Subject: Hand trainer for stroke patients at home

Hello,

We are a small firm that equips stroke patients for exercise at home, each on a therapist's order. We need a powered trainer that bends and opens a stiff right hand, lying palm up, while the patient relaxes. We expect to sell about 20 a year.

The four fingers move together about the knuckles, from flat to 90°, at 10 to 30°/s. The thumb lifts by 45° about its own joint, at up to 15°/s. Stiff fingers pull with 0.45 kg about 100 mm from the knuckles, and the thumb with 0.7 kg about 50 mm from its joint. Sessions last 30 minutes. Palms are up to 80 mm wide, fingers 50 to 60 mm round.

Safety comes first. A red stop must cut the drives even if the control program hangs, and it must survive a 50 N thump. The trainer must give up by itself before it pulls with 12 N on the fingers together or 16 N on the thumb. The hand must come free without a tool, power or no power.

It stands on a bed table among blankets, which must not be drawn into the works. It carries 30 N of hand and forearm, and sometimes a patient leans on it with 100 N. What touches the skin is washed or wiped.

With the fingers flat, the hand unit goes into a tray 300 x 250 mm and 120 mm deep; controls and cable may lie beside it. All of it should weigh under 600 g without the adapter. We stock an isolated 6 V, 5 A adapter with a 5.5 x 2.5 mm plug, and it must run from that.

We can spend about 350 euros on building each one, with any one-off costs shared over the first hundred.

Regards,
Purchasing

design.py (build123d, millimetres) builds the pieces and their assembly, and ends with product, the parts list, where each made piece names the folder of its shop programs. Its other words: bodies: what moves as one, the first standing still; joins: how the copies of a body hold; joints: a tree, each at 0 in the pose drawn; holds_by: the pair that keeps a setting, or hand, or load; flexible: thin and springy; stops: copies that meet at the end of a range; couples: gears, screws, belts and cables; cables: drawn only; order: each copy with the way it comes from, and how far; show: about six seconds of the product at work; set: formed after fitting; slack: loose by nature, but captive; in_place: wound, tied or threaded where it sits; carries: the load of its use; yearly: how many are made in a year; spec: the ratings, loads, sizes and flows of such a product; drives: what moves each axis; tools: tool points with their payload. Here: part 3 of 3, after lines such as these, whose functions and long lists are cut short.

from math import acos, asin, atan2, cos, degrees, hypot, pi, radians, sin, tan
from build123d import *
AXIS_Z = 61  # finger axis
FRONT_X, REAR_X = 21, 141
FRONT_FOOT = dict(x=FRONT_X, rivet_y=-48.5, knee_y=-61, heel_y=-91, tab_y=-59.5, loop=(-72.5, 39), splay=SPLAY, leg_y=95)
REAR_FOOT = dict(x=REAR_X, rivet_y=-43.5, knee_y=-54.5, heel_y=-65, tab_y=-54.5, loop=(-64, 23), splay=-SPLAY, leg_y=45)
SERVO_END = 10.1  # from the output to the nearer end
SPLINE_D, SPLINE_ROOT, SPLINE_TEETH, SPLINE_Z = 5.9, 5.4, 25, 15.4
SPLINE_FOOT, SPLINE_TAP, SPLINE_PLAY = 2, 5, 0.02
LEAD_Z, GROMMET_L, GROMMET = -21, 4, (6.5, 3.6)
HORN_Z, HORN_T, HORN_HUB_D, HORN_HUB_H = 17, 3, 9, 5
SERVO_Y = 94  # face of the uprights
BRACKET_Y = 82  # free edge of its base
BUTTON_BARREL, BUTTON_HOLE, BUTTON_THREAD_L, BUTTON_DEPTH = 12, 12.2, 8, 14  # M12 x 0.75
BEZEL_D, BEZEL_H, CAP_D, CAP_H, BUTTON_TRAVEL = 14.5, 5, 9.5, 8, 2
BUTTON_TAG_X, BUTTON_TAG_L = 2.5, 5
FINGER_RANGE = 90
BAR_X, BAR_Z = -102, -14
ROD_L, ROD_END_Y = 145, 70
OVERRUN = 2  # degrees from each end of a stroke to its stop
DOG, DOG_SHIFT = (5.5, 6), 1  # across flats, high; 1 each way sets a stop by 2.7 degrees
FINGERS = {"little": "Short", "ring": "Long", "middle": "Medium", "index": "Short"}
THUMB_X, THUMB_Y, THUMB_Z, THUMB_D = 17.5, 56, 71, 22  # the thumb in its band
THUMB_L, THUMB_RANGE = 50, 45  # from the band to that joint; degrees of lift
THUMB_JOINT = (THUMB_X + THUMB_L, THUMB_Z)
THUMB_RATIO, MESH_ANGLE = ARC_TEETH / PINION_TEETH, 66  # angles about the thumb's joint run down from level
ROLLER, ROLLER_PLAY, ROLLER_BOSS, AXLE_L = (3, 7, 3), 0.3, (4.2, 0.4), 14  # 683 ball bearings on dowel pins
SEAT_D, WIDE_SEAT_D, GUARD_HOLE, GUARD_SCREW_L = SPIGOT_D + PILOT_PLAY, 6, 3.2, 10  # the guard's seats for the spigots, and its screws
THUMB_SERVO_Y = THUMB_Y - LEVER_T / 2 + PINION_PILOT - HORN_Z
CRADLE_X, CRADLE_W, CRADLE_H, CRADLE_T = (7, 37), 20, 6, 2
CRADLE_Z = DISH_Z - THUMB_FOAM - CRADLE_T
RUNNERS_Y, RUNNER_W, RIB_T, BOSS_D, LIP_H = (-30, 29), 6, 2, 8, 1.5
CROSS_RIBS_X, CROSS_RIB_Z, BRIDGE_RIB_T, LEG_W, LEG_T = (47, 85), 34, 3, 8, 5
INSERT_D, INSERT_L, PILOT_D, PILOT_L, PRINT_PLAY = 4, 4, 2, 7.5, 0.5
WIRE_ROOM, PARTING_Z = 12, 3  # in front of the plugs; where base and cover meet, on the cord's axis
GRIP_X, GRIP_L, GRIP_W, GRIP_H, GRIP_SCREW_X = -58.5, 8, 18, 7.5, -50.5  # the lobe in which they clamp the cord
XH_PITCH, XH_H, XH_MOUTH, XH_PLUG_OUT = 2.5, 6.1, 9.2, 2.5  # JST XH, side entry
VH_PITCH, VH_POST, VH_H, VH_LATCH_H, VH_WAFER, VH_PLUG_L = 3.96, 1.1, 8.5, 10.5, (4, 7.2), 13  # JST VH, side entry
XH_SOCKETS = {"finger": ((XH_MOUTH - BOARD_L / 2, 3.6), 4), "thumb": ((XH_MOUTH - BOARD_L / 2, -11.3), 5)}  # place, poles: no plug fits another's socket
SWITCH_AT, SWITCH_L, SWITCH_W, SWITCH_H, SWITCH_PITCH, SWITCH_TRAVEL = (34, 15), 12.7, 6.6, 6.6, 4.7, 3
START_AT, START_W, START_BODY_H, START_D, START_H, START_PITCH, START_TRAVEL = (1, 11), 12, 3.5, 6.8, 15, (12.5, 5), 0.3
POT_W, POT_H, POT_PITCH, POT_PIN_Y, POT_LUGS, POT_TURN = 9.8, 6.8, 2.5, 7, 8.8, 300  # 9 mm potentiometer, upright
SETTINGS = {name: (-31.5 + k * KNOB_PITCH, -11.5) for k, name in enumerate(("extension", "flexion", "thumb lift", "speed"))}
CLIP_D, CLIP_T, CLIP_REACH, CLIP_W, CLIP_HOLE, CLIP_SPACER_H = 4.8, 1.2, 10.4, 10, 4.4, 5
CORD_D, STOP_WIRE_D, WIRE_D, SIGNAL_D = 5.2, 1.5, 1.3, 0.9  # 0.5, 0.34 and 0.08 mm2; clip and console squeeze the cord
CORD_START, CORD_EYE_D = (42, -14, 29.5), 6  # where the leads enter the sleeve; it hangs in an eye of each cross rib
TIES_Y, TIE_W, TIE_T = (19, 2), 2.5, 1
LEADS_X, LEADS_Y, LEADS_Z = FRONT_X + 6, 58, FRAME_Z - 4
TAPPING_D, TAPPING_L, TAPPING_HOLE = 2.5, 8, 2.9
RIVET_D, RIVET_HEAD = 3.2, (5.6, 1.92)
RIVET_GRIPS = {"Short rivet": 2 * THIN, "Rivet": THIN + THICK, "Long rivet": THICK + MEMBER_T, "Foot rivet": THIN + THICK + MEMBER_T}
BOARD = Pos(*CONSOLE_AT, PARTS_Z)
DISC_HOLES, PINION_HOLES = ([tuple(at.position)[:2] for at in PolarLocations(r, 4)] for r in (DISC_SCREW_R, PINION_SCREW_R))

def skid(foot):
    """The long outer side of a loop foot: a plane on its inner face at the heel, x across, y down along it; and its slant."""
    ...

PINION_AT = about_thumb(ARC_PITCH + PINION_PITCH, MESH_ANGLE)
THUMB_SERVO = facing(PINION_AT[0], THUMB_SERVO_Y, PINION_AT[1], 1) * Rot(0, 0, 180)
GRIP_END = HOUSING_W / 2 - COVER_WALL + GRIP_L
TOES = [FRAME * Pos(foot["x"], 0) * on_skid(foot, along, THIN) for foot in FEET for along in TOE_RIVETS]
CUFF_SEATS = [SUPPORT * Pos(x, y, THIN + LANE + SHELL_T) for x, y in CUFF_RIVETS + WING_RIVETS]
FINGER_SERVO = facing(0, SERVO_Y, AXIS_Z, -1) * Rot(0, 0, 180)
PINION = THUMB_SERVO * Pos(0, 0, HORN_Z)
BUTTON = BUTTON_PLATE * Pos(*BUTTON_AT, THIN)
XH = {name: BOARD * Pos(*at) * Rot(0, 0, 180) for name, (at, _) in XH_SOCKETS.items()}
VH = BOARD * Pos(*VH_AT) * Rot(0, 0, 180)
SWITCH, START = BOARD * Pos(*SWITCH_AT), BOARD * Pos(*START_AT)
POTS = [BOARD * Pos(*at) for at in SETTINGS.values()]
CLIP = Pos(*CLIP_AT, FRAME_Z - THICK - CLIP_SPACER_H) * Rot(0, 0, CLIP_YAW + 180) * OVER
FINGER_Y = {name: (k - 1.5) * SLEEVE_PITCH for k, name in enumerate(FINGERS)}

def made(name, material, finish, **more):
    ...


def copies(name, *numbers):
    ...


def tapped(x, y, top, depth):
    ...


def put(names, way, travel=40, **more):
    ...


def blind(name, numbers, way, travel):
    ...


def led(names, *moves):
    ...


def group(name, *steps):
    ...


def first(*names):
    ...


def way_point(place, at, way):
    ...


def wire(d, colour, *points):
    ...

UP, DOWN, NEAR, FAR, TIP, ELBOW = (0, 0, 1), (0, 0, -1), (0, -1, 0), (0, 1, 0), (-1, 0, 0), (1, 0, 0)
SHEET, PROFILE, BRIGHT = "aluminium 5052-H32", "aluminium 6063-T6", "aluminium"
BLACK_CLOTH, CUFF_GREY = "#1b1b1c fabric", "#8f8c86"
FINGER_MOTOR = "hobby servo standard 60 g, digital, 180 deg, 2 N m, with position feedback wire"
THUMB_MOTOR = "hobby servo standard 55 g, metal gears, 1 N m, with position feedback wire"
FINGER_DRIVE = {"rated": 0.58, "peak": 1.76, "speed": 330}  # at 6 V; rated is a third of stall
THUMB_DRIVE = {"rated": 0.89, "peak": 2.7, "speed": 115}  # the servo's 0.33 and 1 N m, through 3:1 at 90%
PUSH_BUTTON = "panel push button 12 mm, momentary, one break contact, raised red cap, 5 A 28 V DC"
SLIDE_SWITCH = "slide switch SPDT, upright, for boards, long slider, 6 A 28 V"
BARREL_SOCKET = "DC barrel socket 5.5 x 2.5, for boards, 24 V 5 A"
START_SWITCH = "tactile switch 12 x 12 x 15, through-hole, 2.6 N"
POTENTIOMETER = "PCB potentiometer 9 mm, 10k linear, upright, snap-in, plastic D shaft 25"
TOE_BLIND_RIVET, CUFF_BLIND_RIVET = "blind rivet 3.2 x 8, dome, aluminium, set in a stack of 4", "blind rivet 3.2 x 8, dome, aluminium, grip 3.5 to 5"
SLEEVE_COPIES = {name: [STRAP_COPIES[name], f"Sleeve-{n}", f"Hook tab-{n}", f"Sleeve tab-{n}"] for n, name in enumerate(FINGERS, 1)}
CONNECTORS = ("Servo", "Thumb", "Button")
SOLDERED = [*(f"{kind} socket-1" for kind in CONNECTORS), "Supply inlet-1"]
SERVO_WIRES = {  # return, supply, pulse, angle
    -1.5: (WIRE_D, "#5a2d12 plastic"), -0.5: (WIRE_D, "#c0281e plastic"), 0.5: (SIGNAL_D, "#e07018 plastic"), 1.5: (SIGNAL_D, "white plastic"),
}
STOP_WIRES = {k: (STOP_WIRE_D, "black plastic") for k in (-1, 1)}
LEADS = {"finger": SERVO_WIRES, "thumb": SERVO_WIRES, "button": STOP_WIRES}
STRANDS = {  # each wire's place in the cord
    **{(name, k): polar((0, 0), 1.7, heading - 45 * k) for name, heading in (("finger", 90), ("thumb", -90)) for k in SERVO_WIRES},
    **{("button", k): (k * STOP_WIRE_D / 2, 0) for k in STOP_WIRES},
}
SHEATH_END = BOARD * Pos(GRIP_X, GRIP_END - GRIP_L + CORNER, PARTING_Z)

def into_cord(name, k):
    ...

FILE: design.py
def finger_lead(k):
    x, start = LEADS_X + k * WIRE_D, -SERVO_END - GROMMET_L
    return wire(
        *SERVO_WIRES[k],
        way_point(FINGER_SERVO, (SERVO_END + GROMMET_L, k * WIRE_D, LEAD_Z), ELBOW),
        ((start - 6, SERVO_Y - LEAD_Z - 2 + k * WIRE_D, AXIS_Z - 7), (0, -0.3, -1)),
        ((start - 1 + k * WIRE_D, SERVO_Y + 9, LEADS_Z + 1), (0.3, -0.6, -0.7)),
        ((4, BRACKET_Y - 1 + k * WIRE_D, LEADS_Z - 6), (0.8, -0.6, 0)),
        ((x - 6, LEADS_Y, LEADS_Z - 2), (0.2, -1, 0)),
        ((x - 4, THUMB_SERVO_Y, LEADS_Z + 1), (0.2, -1, 0)),
        ((x, TIES_Y[0] + TIE_W, LEADS_Z), NEAR),
        ((x, TIES_Y[1] - TIE_W, LEADS_Z), NEAR),
        into_cord("finger", k),
    )


def thumb_lead(k):
    return wire(
        *SERVO_WIRES[k],
        way_point(THUMB_SERVO, (SERVO_END + GROMMET_L, k * WIRE_D, LEAD_Z), ELBOW),
        ((FRONT_X, TIES_Y[1], PINION_AT[1] + 1 + k * WIRE_D), NEAR),
        into_cord("thumb", k),
    )


def button_lead(k):
    aside = k * STOP_WIRE_D / 2
    return wire(
        *STOP_WIRES[k],
        way_point(BUTTON, (k * BUTTON_TAG_X, 0, -BUTTON_DEPTH - BUTTON_TAG_L), DOWN),
        ((57, -64 - aside, 9), (-1, 0.8, 0)),
        ((33 - aside, -26, 27), (0, 1, 0.3)),
        into_cord("button", k),
    )


def console_tail(name, k):
    """A wire from the end of the sleeve to its plug."""
    if name == "button":
        plug = way_point(VH, (VH_WAFER[1] + VH_PLUG_L, k * VH_PITCH / 2, VH_H / 2), TIP)
    else:
        plug = way_point(XH[name], (XH_MOUTH + XH_PLUG_OUT, (k + (len(SERVO_WIRES) - XH_SOCKETS[name][1]) / 2) * XH_PITCH, XH_H / 2), TIP)
    across_cord, up = STRANDS[name, k]
    return wire(*LEADS[name][k], way_point(SHEATH_END, (across_cord, 0, up), NEAR), plug)


CORD = wire(
    CORD_D, "black rubber",
    (CORD_START, ELBOW), ((CROSS_RIBS_X[1] + RIB_T, *CORD_START[1:]), ELBOW),
    *(way_point(CLIP, (-CLIP_REACH, side * CLIP_W / 2, CLIP_T + CLIP_D / 2), NEAR) for side in (1, -1)),
    ((158, -47, 17), (1, 0.3, -0.35)), ((192, -32.5, 7), (1, 0, -0.2)), ((226, -39.5, CORD_D / 2), (1, -0.1, 0)),
    way_point(BOARD, (GRIP_X, GRIP_END, PARTING_Z), NEAR), way_point(SHEATH_END, (0, 0, 0), NEAR),
)

product = {
    "name": "Finger trainer for hand rehabilitation",
    "yearly": 20,
    "pieces": {
        **{k: v for name in (
            "Pivot rail", "Front cross member", "Rear cross member", "Front foot loop", "Rear foot loop", "Servo bracket", "Button plate",
            "Clip plate", "Drive cheek", "Idle cheek") for k, v in made(name, SHEET, BRIGHT).items()},
        **{k: v for name in ("Swing arm", "Crossbar tube") for k, v in made(name, PROFILE, BRIGHT).items()},
        # The pivot sleeve and the thumb's teeth are greased on assembly
        **{k: v for name in ("Pivot sleeve", "Ear bush") for k, v in made(name, "brass C360", "brass").items()},
        # Elastic tape, which stretches to twice its length; sleeves, straps and bands come off to be washed
        **{k: v for name in ("Sleeve", "Short strap", "Medium strap", "Long strap", "Thumb band", "Palm band", "Wrist band") for k, v in made(name, "fabric", BLACK_CLOTH).items()},
        # Hook tape
        **{k: v for name in ("Hook tab", "Sleeve tab", "Wrist tab") for k, v in made(name, "fabric", BLACK_CLOTH).items()},
        **{k: v for name in ("Support plate", "Console base", "Cover", "Thumb lever", "Thumb pinion", "Thumb guard") for k, v in made(name, "PA12", "black plastic").items()},
        **{k: v for name in ("Cuff shell", "Wing shell") for k, v in made(name, "ABS", f"{CUFF_GREY} plastic").items()},
        # Closed-cell foam
        **{k: v for name in ("Hand pad", "Thumb pad") for k, v in made(name, "foam", "#1b1b1c foam").items()},
        **{k: v for name in ("Cuff", "Cuff wing") for k, v in made(name, "foam", f"{CUFF_GREY} foam").items()},
        **made("Controller board", "FR4", "green plastic"),
        "Servo case": {"bought": FINGER_MOTOR, "material": "PC", "finish": "#101f5a plastic", "grams": 58.8},
        "Servo output": {"bought": FINGER_MOTOR, "material": "brass", "finish": "brass", "grams": 1.2, "threads": [tapped(0, 0, SPLINE_Z, SPLINE_TAP)]},
        "Thumb servo case": {"bought": THUMB_MOTOR, "material": "PC", "finish": "#101f5a plastic", "grams": 53.8},

        "Thumb servo output": {"bought": THUMB_MOTOR, "material": "brass", "finish": "brass", "grams": 1.2, "threads": [tapped(0, 0, SPLINE_Z, SPLINE_TAP)]},
        "Disc horn": {"bought": "servo horn, 25 teeth, aluminium disc 26, four M3", "material": "aluminium", "finish": "#2f62d8 paint", "grams": 3.8, "threads": [tapped(x, y, HORN_Z, HORN_T) for x, y in DISC_HOLES]},
        "Pinion horn": {"bought": "servo horn, 25 teeth, aluminium disc 20, four M3", "material": "aluminium", "finish": "#2f62d8 paint", "grams": 2.4, "threads": [tapped(x, y, HORN_Z, HORN_T) for x, y in PINION_HOLES]},
        "Roller": {"bought": "BEARING 683"},
        "Axle": {"bought": f"ISO2338 {ROLLER[0]}x{AXLE_L}"},
        "Stop dog": {"bought": "hexagon standoff M3 x 6, female-female, 5.5 across flats, brass", "material": "brass", "finish": "nickel", "grams": 1.05, "threads": [tapped(0, 0, DOG[1], DOG[1])]},
        "Button body": {"bought": PUSH_BUTTON, "material": "PA6", "finish": "#2a2422 plastic", "grams": 3, "threads": [{"male": True, "d": BUTTON_BARREL, "pitch": 0.75, "from": [0, 0, 0], "to": [0, 0, -BUTTON_THREAD_L]}]},
        "Button cap": {"bought": PUSH_BUTTON, "material": "ABS", "finish": "#c8102e plastic", "grams": 0.4},
        "Button nut": {"bought": "panel nut M12 x 0.75, 14 across flats", "material": "brass", "finish": "nickel", "grams": 1.1, "threads": [{"male": False, "d": BUTTON_BARREL, "pitch": 0.75, "from": [0, 0, 0], "to": [0, 0, 3]}]},
        "Power switch": {"bought": SLIDE_SWITCH, "material": "PA6", "finish": "black plastic", "grams": 2},
        "Switch slider": {"bought": SLIDE_SWITCH, "material": "PA6", "finish": "#c8102e plastic", "grams": 0.2},
        "Start switch": {"bought": START_SWITCH, "material": "PA6", "finish": "black plastic", "grams": 0.85},
        "Start button": {"bought": START_SWITCH, "material": "POM", "finish": "#1f8a3c plastic", "grams": 0.6},
        "Potentiometer": {"bought": POTENTIOMETER, "material": "PA6", "finish": "black plastic", "grams": 1.7},
        "Potentiometer shaft": {"bought": POTENTIOMETER, "material": "PA6", "finish": "black plastic", "grams": 0.5},
        "Knob": {"bought": "control knob for shaft 6 mm D, 10 x 14, black", "material": "ABS", "finish": "black plastic", "grams": 0.8},
        "Servo socket": {"bought": "JST XH socket S4B-XH-A, keyed, 3 A", "material": "PA6", "finish": "white plastic", "grams": 0.5},
        "Servo plug": {"bought": "JST XH plug XHP-4, keyed, 3 A", "material": "PA6", "finish": "white plastic", "grams": 0.4},
        "Thumb socket": {"bought": "JST XH socket S5B-XH-A, keyed, 3 A", "material": "PA6", "finish": "white plastic", "grams": 0.6},
        "Thumb plug": {"bought": "JST XH plug XHP-5, keyed, 3 A", "material": "PA6", "finish": "white plastic", "grams": 0.5},
        "Button socket": {"bought": "JST VH socket B2PS-VH, keyed, 10 A", "material": "PA6", "finish": "white plastic", "grams": 0.7},
        "Button plug": {"bought": "JST VH plug VHR-2N, keyed, 10 A", "material": "PA6", "finish": "white plastic", "grams": 0.8},
        "Supply inlet": {"bought": BARREL_SOCKET, "material": "PBT", "finish": "black plastic", "grams": 1.23},
        "Inlet contacts": {"bought": BARREL_SOCKET, "material": "brass, nickel-plated", "finish": "nickel", "grams": 0.55},
        "Cable clip": {"bought": "nylon P-clip 4.8 mm, 10 wide, M4, black", "material": "PA6", "finish": "black plastic", "grams": 0.6, "flexible": True},
        "Cable tie": {"bought": "cable tie 2.5 x 100, nylon, 80 N", "material": "PA6", "finish": "black plastic", "grams": 0.15, "flexible": True},
        "Crossbar rod": {"bought": f"ROD M4x{ROD_L}", "finish": "blackened steel"},
        "Bar spacer": {"bought": "aluminium round spacer M4 x 15, plain, outside 8", "material": "aluminium", "finish": BRIGHT, "grams": 1.45},
        "Guide washer": {"bought": "large or penny washer M4, 16 x 1.2, zinc steel", "material": "mild steel", "finish": "zinc steel", "grams": 1.76},
        "Nylon washer": {"bought": "plastic washer M6, 6.2 x 10 x 0.5, nylon", "material": "PA6", "finish": "white plastic", "grams": 0.03},
        "Clip spacer": {"bought": "aluminium round spacer M4 x 5, plain, outside 8", "material": "aluminium", "finish": BRIGHT, "grams": 0.48},
        "Pivot stud": {"bought": "STUD M4x20", "finish": "blackened steel"},
        "Screw M4x20": {"bought": "ISO7380 M4x20", "finish": "blackened steel"},
        "Locknut M4": {"bought": "ISO10511 M4", "finish": "blackened steel"},
        "Brass locknut": {"bought": "ISO10511 M4", "finish": "brass"},
        "Washer M4": {"bought": "ISO7089 M4"},
        # Screws in horns, dogs and inserts take removable thread-locker, left undrawn
        "Cheek screw": {"bought": "ISO7380 M3x5", "finish": "zinc steel"},
        **{name: {"bought": "ISO7380 M3x6", "finish": "zinc steel"} for name in ("Pinion screw", "Support screw")},
        **{name: {"bought": "ISO7380 M3x8", "finish": "zinc steel"} for name in ("Stop screw", "Ear screw")},
        "Horn screw": {"bought": "ISO7045 M3x6"},
        **{name: {"bought": f"INSERT M3x{INSERT_L}"} for name in ("Insert", "Ear insert")},
        **{name: {"bought": f"TAPPING {TAPPING_D}x{length}"} for name, length in (("Guard screw", GUARD_SCREW_L), ("Cover screw", TAPPING_L))},
        "Screw M3x10": {"bought": "ISO7045 M3x10"},
        "Locknut M3": {"bought": "ISO10511 M3"},
        **{name: {"bought": "ISO7089 M3"} for name in ("Stop washer", "Ear washer")},
        **{name: {"bought": f"RIVET {RIVET_D}x{grip:g}", "material": "aluminium", "finish": BRIGHT} for name, grip in RIVET_GRIPS.items()},
        "Toe rivet": {"bought": TOE_BLIND_RIVET, "material": "aluminium AlMg3.5", "finish": BRIGHT, "grams": 0.19, "set": True},
        "Toe mandrel": {"bought": TOE_BLIND_RIVET, "material": "mild steel", "finish": "zinc steel", "grams": 0.22},
        "Cuff rivet": {"bought": CUFF_BLIND_RIVET, "material": "aluminium AlMg3.5", "finish": BRIGHT, "grams": 0.19, "set": True},
        "Cuff mandrel": {"bought": CUFF_BLIND_RIVET, "material": "mild steel", "finish": "zinc steel", "grams": 0.22},
    },
    "bodies": {
        "frame": ["Pivot rail-1"],
        "swing": [
            "Servo output-1", "Disc horn-1", "Horn screw-1", "Drive cheek-1", *copies("Cheek screw", 1, 2, 3), "Swing arm-1", *copies("Rivet", 3, 4),
            "Idle cheek-1", "Swing arm-2", *copies("Short rivet", 1, 2), "Crossbar rod-1", "Crossbar tube-1", *copies("Bar spacer", 1, 2),
            *copies("Guide washer", 1, 2), *copies("Washer M4", 2, 3), "Brass locknut-1", "Locknut M4-2",
        ],
        **{f"{name} sleeve": parts for name, parts in SLEEVE_COPIES.items()},
        "pinion": ["Thumb servo output-1", "Pinion horn-1", "Horn screw-2", "Thumb pinion-1", *copies("Pinion screw", 1, 2)],
        "thumb lever": ["Thumb lever-1", "Thumb pad-1", "Thumb band-1", "Hook tab-6", *copies("Axle", 1, 2), *copies("Roller", 1, 2, 3, 4)],
        "button cap": ["Button cap-1"],
        "start button": ["Start button-1"],
        "slider": ["Switch slider-1"],
        **{f"{name} knob": [f"Potentiometer shaft-{n}", f"Knob-{n}"] for n, name in enumerate(SETTINGS, 1)},
    },
    "joins": [
        *([*pair, "sew"] for strap, wrap, tab, closure in SLEEVE_COPIES.values() for pair in ((strap, wrap), (strap, tab), (wrap, closure))),
        ["Hook tab-5", "Palm band-1", "sew"],
        ["Hook tab-6", "Thumb band-1", "sew"],
        ["Wrist tab-1", "Wrist band-1", "sew"],
        # Each band is wrapped round, and closed on itself by its hook tab
        ["Palm band-1", "Support plate-1", "tie"],
        ["Wrist band-1", "Cuff shell-1", "tie"],
        ["Thumb band-1", "Thumb lever-1", "tie"],
        ["Thumb pad-1", "Thumb lever-1", "glue"],
        ["Hand pad-1", "Support plate-1", "glue"],
        ["Cuff-1", "Cuff shell-1", "glue"],
        ["Cuff wing-1", "Wing shell-1", "glue"],
        ["Cuff wing-1", "Cuff-1", "glue"],
        ["Wing shell-1", "Cuff shell-1", "glue"],
        ["Pivot stud-1", "Pivot rail-1", "press"],
        *([part, "Support plate-1", "press"] for part in (*copies("Insert", 1, 2, 3, 4), *copies("Ear insert", 1, 2, 3, 4))),
        *([f"Axle-{n}", part, "press"] for n in (1, 2) for part in ("Thumb lever-1", *copies("Roller", 2 * n - 1, 2 * n))),
        *([f"{name} mandrel-{n + 1}", f"{name} rivet-{n + 1}", "crimp"] for name, places in (("Toe", TOES), ("Cuff", CUFF_SEATS)) for n in range(len(places))),
        *([part, "Controller board-1", "solder"] for part in (*SOLDERED, "Power switch-1", "Start switch-1", *copies("Potentiometer", 1, 2, 3, 4))),
        *([f"{kind} plug-1", f"{kind} socket-1", "press"] for kind in CONNECTORS),
        *([f"Knob-{n}", f"Potentiometer shaft-{n}", "press"] for n in (1, 2, 3, 4)),
        *([tie, "Front cross member-1", "tie"] for tie in copies("Cable tie", 1, 2)),
    ],
    "joints": [
        {"name": "fingers", "type": "hinge", "on": "frame", "moves": "swing", "at": [0, 0, AXIS_Z], "axis": FAR, "range": [-OVERRUN, FINGER_RANGE + OVERRUN]},
        *({"name": f"{name} loop", "type": "hinge", "on": "swing", "moves": f"{name} sleeve", "at": [BAR_X, y, AXIS_Z + BAR_Z], "axis": FAR, "slack": True} for name, y in FINGER_Y.items()),
        {"name": "thumb", "type": "hinge", "on": "frame", "moves": "thumb lever", "at": [THUMB_JOINT[0], THUMB_Y, THUMB_JOINT[1]], "axis": FAR, "range": [-OVERRUN, THUMB_RANGE + OVERRUN]},
        {"name": "thumb pinion", "type": "hinge", "on": "frame", "moves": "pinion", "at": list(PINION.position), "axis": FAR},
        # Both buttons spring back by themselves
        {"name": "stop", "type": "slide", "on": "frame", "moves": "button cap", "at": list(BUTTON.position), "axis": DOWN, "range": [0, BUTTON_TRAVEL], "holds_by": ["Button body-1", "Button cap-1"]},
        {"name": "start", "type": "slide", "on": "frame", "moves": "start button", "at": list(START.position), "axis": DOWN, "range": [0, START_TRAVEL], "holds_by": ["Start switch-1", "Start button-1"]},
        {"name": "power", "type": "slide", "on": "frame", "moves": "slider", "at": list(SWITCH.position), "axis": ELBOW, "range": [0, SWITCH_TRAVEL], "holds_by": ["Power switch-1", "Switch slider-1"]},
        *({
            "name": name, "type": "hinge", "on": "frame", "moves": f"{name} knob", "at": list(pot.position), "axis": DOWN, "range": [-POT_TURN / 2, POT_TURN / 2],
            "holds_by": [f"Potentiometer-{n}", f"Potentiometer shaft-{n}"],
        } for n, (name, pot) in enumerate(zip(SETTINGS, POTS), 1)),
    ],
    "stops": [
        {"joint": "fingers", "at": -OVERRUN, "between": ["Drive cheek-1", "Stop dog-1"]},
        {"joint": "fingers", "at": FINGER_RANGE + OVERRUN, "between": ["Drive cheek-1", "Stop dog-2"]},
        {"joint": "thumb", "at": -OVERRUN, "between": ["Roller-3", "Support plate-1"]},
        {"joint": "thumb", "at": THUMB_RANGE + OVERRUN, "between": ["Roller-1", "Support plate-1"]},
    ],
    "couples": [{"follows": "thumb pinion", "drive": "thumb", "ratio": -THUMB_RATIO, "between": ["Thumb pinion-1", "Thumb lever-1"]}],
    "drives": [
        {"joint": "fingers", "by": ["Servo case-1", "Servo output-1"], **FINGER_DRIVE, "brake": False},
        {"joint": "thumb", "by": ["Thumb servo case-1", "Thumb servo output-1"], **THUMB_DRIVE, "brake": False},
    ],
    "tools": [
        {"on": "Crossbar tube-1", "at": [BAR_X, 0, AXIS_Z + BAR_Z], "payload_kg": 0.45},
        {"on": "Thumb lever-1", "at": [THUMB_X, THUMB_Y, CRADLE_Z + CRADLE_T], "payload_kg": 0.7},
    ],
    "carries": [{"on": ["Support plate-1"], "newtons": 30}],
    # Supply:
    #   6 V 5 A    isolated adapter > Supply inlet J1 > fuse F1 5 A > Power switch SW1 > Q4 > 1000 uF. Q4 shuts at 6.8 V, so a wrong adapter of up to 24 V reaches nothing
    #   servo rail 6 V, 4.3 A at stall, through three switches in series: the red button's break contact, relay K1 and MOSFET Q1
    #   3.3 V      10 mA, from regulator U2, for the controller U1 and its four knobs: extension, flexion, thumb lift and speed
    # Finger servo, 2.3 A: its own H-bridge and potentiometer; J2, four poles; pulses from U1, angle back to U1, current by shunt R1; finger_lead
    # Thumb servo, 2 A: the same; J3, five poles, one empty; current by shunt R2; thumb_lead
    # Red button, 5 A: J4; button_lead. A push, a broken wire or a pulled plug breaks the motors' current, and K1, which holds itself, drops.
    #   Only the console's start button SW2 pulls it in again. U1 reads the rail behind each of the three switches, and won't start if one is stuck
    # Overload trip: comparator U3 opens K1 and Q1 at 0.95 N m of the finger servo or 0.23 of the thumb's, which is 12 to 14 N on the thumb
    #   at every angle, whatever U1 does, until the power is switched off
    # U1's program is loaded through TP1 to TP3 and is no part of this design. It reads both angles before its first pulse and ramps from there;
    # it pauses if a stroke's mean passes the rating, and turns back at 0.7 N m of the finger servo or at 10 N on the thumb
    "cables": [
        *(lead(k) for lead in (finger_lead, thumb_lead) for k in SERVO_WIRES), *(button_lead(k) for k in STOP_WIRES),
        CORD, *(console_tail(name, k) for name, k in STRANDS),
    ],
    "order": [
        *(group(
            f"{end} foot", first(f"{end} cross member-1"), put(f"{end} foot loop-1", ELBOW), *blind("Toe", rivets, skid(foot)[0].z_dir, 20),
        ) for end, foot, rivets in (("Front", FRONT_FOOT, (1, 2)), ("Rear", REAR_FOOT, (3, 4)))),
        first("Pivot rail-1"), put("Pivot stud-1", FAR), led("@Front foot", (10, 0, 0), (0, 0, 90)), put("@Rear foot", UP, 60), put(copies("Foot rivet", 1, 2), UP, 20),
        put("Servo bracket-1", UP), put(copies("Long rivet", 1, 2, 3), UP, 60),
        put("Button plate-1", UP), put(copies("Rivet", 1, 2), UP, 20),
        # The dogs are set last of all, with the swing frame held 2 degrees past each end of its stroke
        put(copies("Stop dog", 1, 2), UP), put(copies("Stop washer", 1, 2), DOWN), put(copies("Stop screw", 1, 2), DOWN),
        put(["Button body-1", "Button cap-1"], UP), put("Button nut-1", DOWN),
        put(["Servo case-1", "Servo output-1"], UP), put(copies("Ear bush", 1, 2), FAR), led(copies("Ear bush", 3, 4), (0, 8, 0), (-30, 0, 0)),
        put(copies("Ear washer", 1, 2, 3, 4), NEAR, 20), put(copies("Screw M3x10", 1, 2, 3, 4), NEAR, 20),
        put(copies("Locknut M3", 1, 2), FAR), led(copies("Locknut M3", 3, 4), (0, 8, 0), (-30, 0, 0)),
        group(
            "drive side", first("Disc horn-1"), put("Drive cheek-1", NEAR), put(copies("Cheek screw", 1, 2, 3), NEAR),
            put("Swing arm-1", NEAR), put(copies("Rivet", 3, 4), NEAR, 20),
        ),
        led("@drive side", (0, -6, 0), (0, 0, 60)), put("Horn screw-1", NEAR),
        # The rod goes in first, and pilots all that it clamps; the sleeves are turned up to pass the post
        group("rod", first("Crossbar rod-1"), put("Locknut M4-2", FAR), put("Washer M4-3", NEAR, 160)),
        put("@rod", FAR, 160), put("Bar spacer-2", NEAR, 160), put("Guide washer-2", NEAR, 160), put("Crossbar tube-1", NEAR, 160),
        *(group(f"{name} sleeve", first(wrap), put(closure, ELBOW, 80), put(strap, FAR), put(tab, FAR)) for name, (strap, wrap, tab, closure) in SLEEVE_COPIES.items()),
        *(put(f"@{name} sleeve", NEAR, 140, turn={"at": [BAR_X, 0, AXIS_Z + BAR_Z], "axis": FAR, "angle": -60}) for name in reversed(FINGERS)),
        put("Guide washer-1", NEAR), put("Bar spacer-1", NEAR), put("Pivot sleeve-1", NEAR), put("Nylon washer-1", NEAR),
        group("idle side", first("Idle cheek-1"), put("Swing arm-2", NEAR), put(copies("Short rivet", 1, 2), NEAR, 20)),
        led("@idle side", (0, -19, 0), (-40, 0, 0)), put("Nylon washer-2", NEAR), put(copies("Washer M4", 1, 2), NEAR), put(["Locknut M4-1", "Brass locknut-1"], NEAR),
        put("Clip plate-1", UP), put("Screw M4x20-1", UP), put("Clip spacer-1", DOWN), put("Cable clip-1", DOWN), put("Washer M4-4", DOWN), put("Locknut M4-3", DOWN),
        group(
            "lever", first("Thumb lever-1"), put("Thumb pad-1", UP), put(copies("Axle", 1, 2), FAR), put(copies("Roller", 1, 3), NEAR), put(copies("Roller", 2, 4), FAR),
        ),
        group(
            "support", first("Support plate-1"), put(copies("Insert", 1, 2, 3, 4), DOWN), led(copies("Ear insert", 1, 2, 3, 4), (0, -30, 0), (0, 0, -40)),
            put("Cuff shell-1", UP, 60), put("Wing shell-1", UP, 60), *blind("Cuff", range(1, len(CUFF_SEATS) + 1), UP, 60),
            put("Hand pad-1", UP), put("Cuff-1", ELBOW, 100), led("Cuff wing-1", (-15, 0, 0), (-45, 0, 10)),
            led(["Thumb servo case-1", "Thumb servo output-1"], (0, -8, 0), (0, 0, -50)),
            *(led(copies(name, *numbers), (0, -10, 0), (side, 0, 0), (0, 0, -40)) for name, ends in (
                ("Ear washer", ((5, 6), (7, 8))), ("Ear screw", ((1, 2), (3, 4)))) for numbers, side in zip(ends, (0.2, -10))),
            put("Pinion horn-1", FAR), put("Thumb pinion-1", FAR), put(["Horn screw-2", *copies("Pinion screw", 1, 2)], FAR),
            put("@lever", FAR), put("Thumb guard-1", FAR), put(copies("Guard screw", 1, 2, 3), FAR),
        ),
        # The gear case goes down behind the front cross member, and slides forward under it
        led("@support", (0, 0, 2), (9, 0, 0), (0, 0, 100)), put(copies("Support screw", 1, 2, 3, 4), DOWN),
        group(
            "controller", first("Controller board-1"), put([*SOLDERED, "Inlet contacts-1"], UP), put(["Power switch-1", "Switch slider-1"], UP), put(["Start switch-1", "Start button-1"], UP),
            *(put([f"Potentiometer-{n}", f"Potentiometer shaft-{n}"], UP) for n in (1, 2, 3, 4)), put([f"{kind} plug-1" for kind in CONNECTORS], TIP),
        ),
        group(
            "console", first("Console base-1"), put("@controller", UP), put("Cover-1", UP), put(copies("Cover screw", 1, 2, 3, 4), DOWN), put(copies("Knob", 1, 2, 3, 4), UP),
        ),
        put("@console", UP),
        {"put": copies("Cable tie", 1, 2), "in_place": "tied"},
        *(group(name, first(f"{name}-1"), put(tab, TIP)) for name, tab in (("Palm band", "Hook tab-5"), ("Wrist band", "Wrist tab-1"), ("Thumb band", "Hook tab-6"))),
        {"put": ["@Palm band", "@Wrist band", "@Thumb band"], "in_place": "wound"},
    ],
    "show": [
        {"move": {"start": START_TRAVEL}, "seconds": 0.15},
        {"move": {"start": 0}, "seconds": 0.15},
        {"move": {"fingers": FINGER_RANGE, "thumb": THUMB_RANGE}, "seconds": 3},
        {"move": {"fingers": 0, "thumb": 0}, "seconds": 3},
        {"move": {"stop": BUTTON_TRAVEL}, "seconds": 0.15},
        {"move": {"stop": 0}, "seconds": 0.15},
    ],
    "spec": {
        "grams": 445,
        "volts": 6,
        "watts": 26,
        "loads": [
            {"on": "Button plate-1", "newtons": 50, "way": DOWN, "at": list(BUTTON.position)},  # a hard push on the button
            {"on": "Support plate-1", "newtons": 100, "way": DOWN},  # a patient leans on it
            {"joint": "fingers", "newton_metres": FINGER_DRIVE["peak"]},
            {"joint": "thumb", "newton_metres": THUMB_DRIVE["peak"]},
        ],
        "work": [
            {"drive": "fingers", "by": "motor", "out": "fingers", "travel": FINGER_RANGE, "newtons": 500, "rated": 1000 * FINGER_DRIVE["rated"]},
            {"drive": "thumb", "by": "motor", "out": "thumb", "travel": THUMB_RANGE, "newtons": 300, "rated": 1000 * THUMB_DRIVE["rated"]},
        ],
    },
}
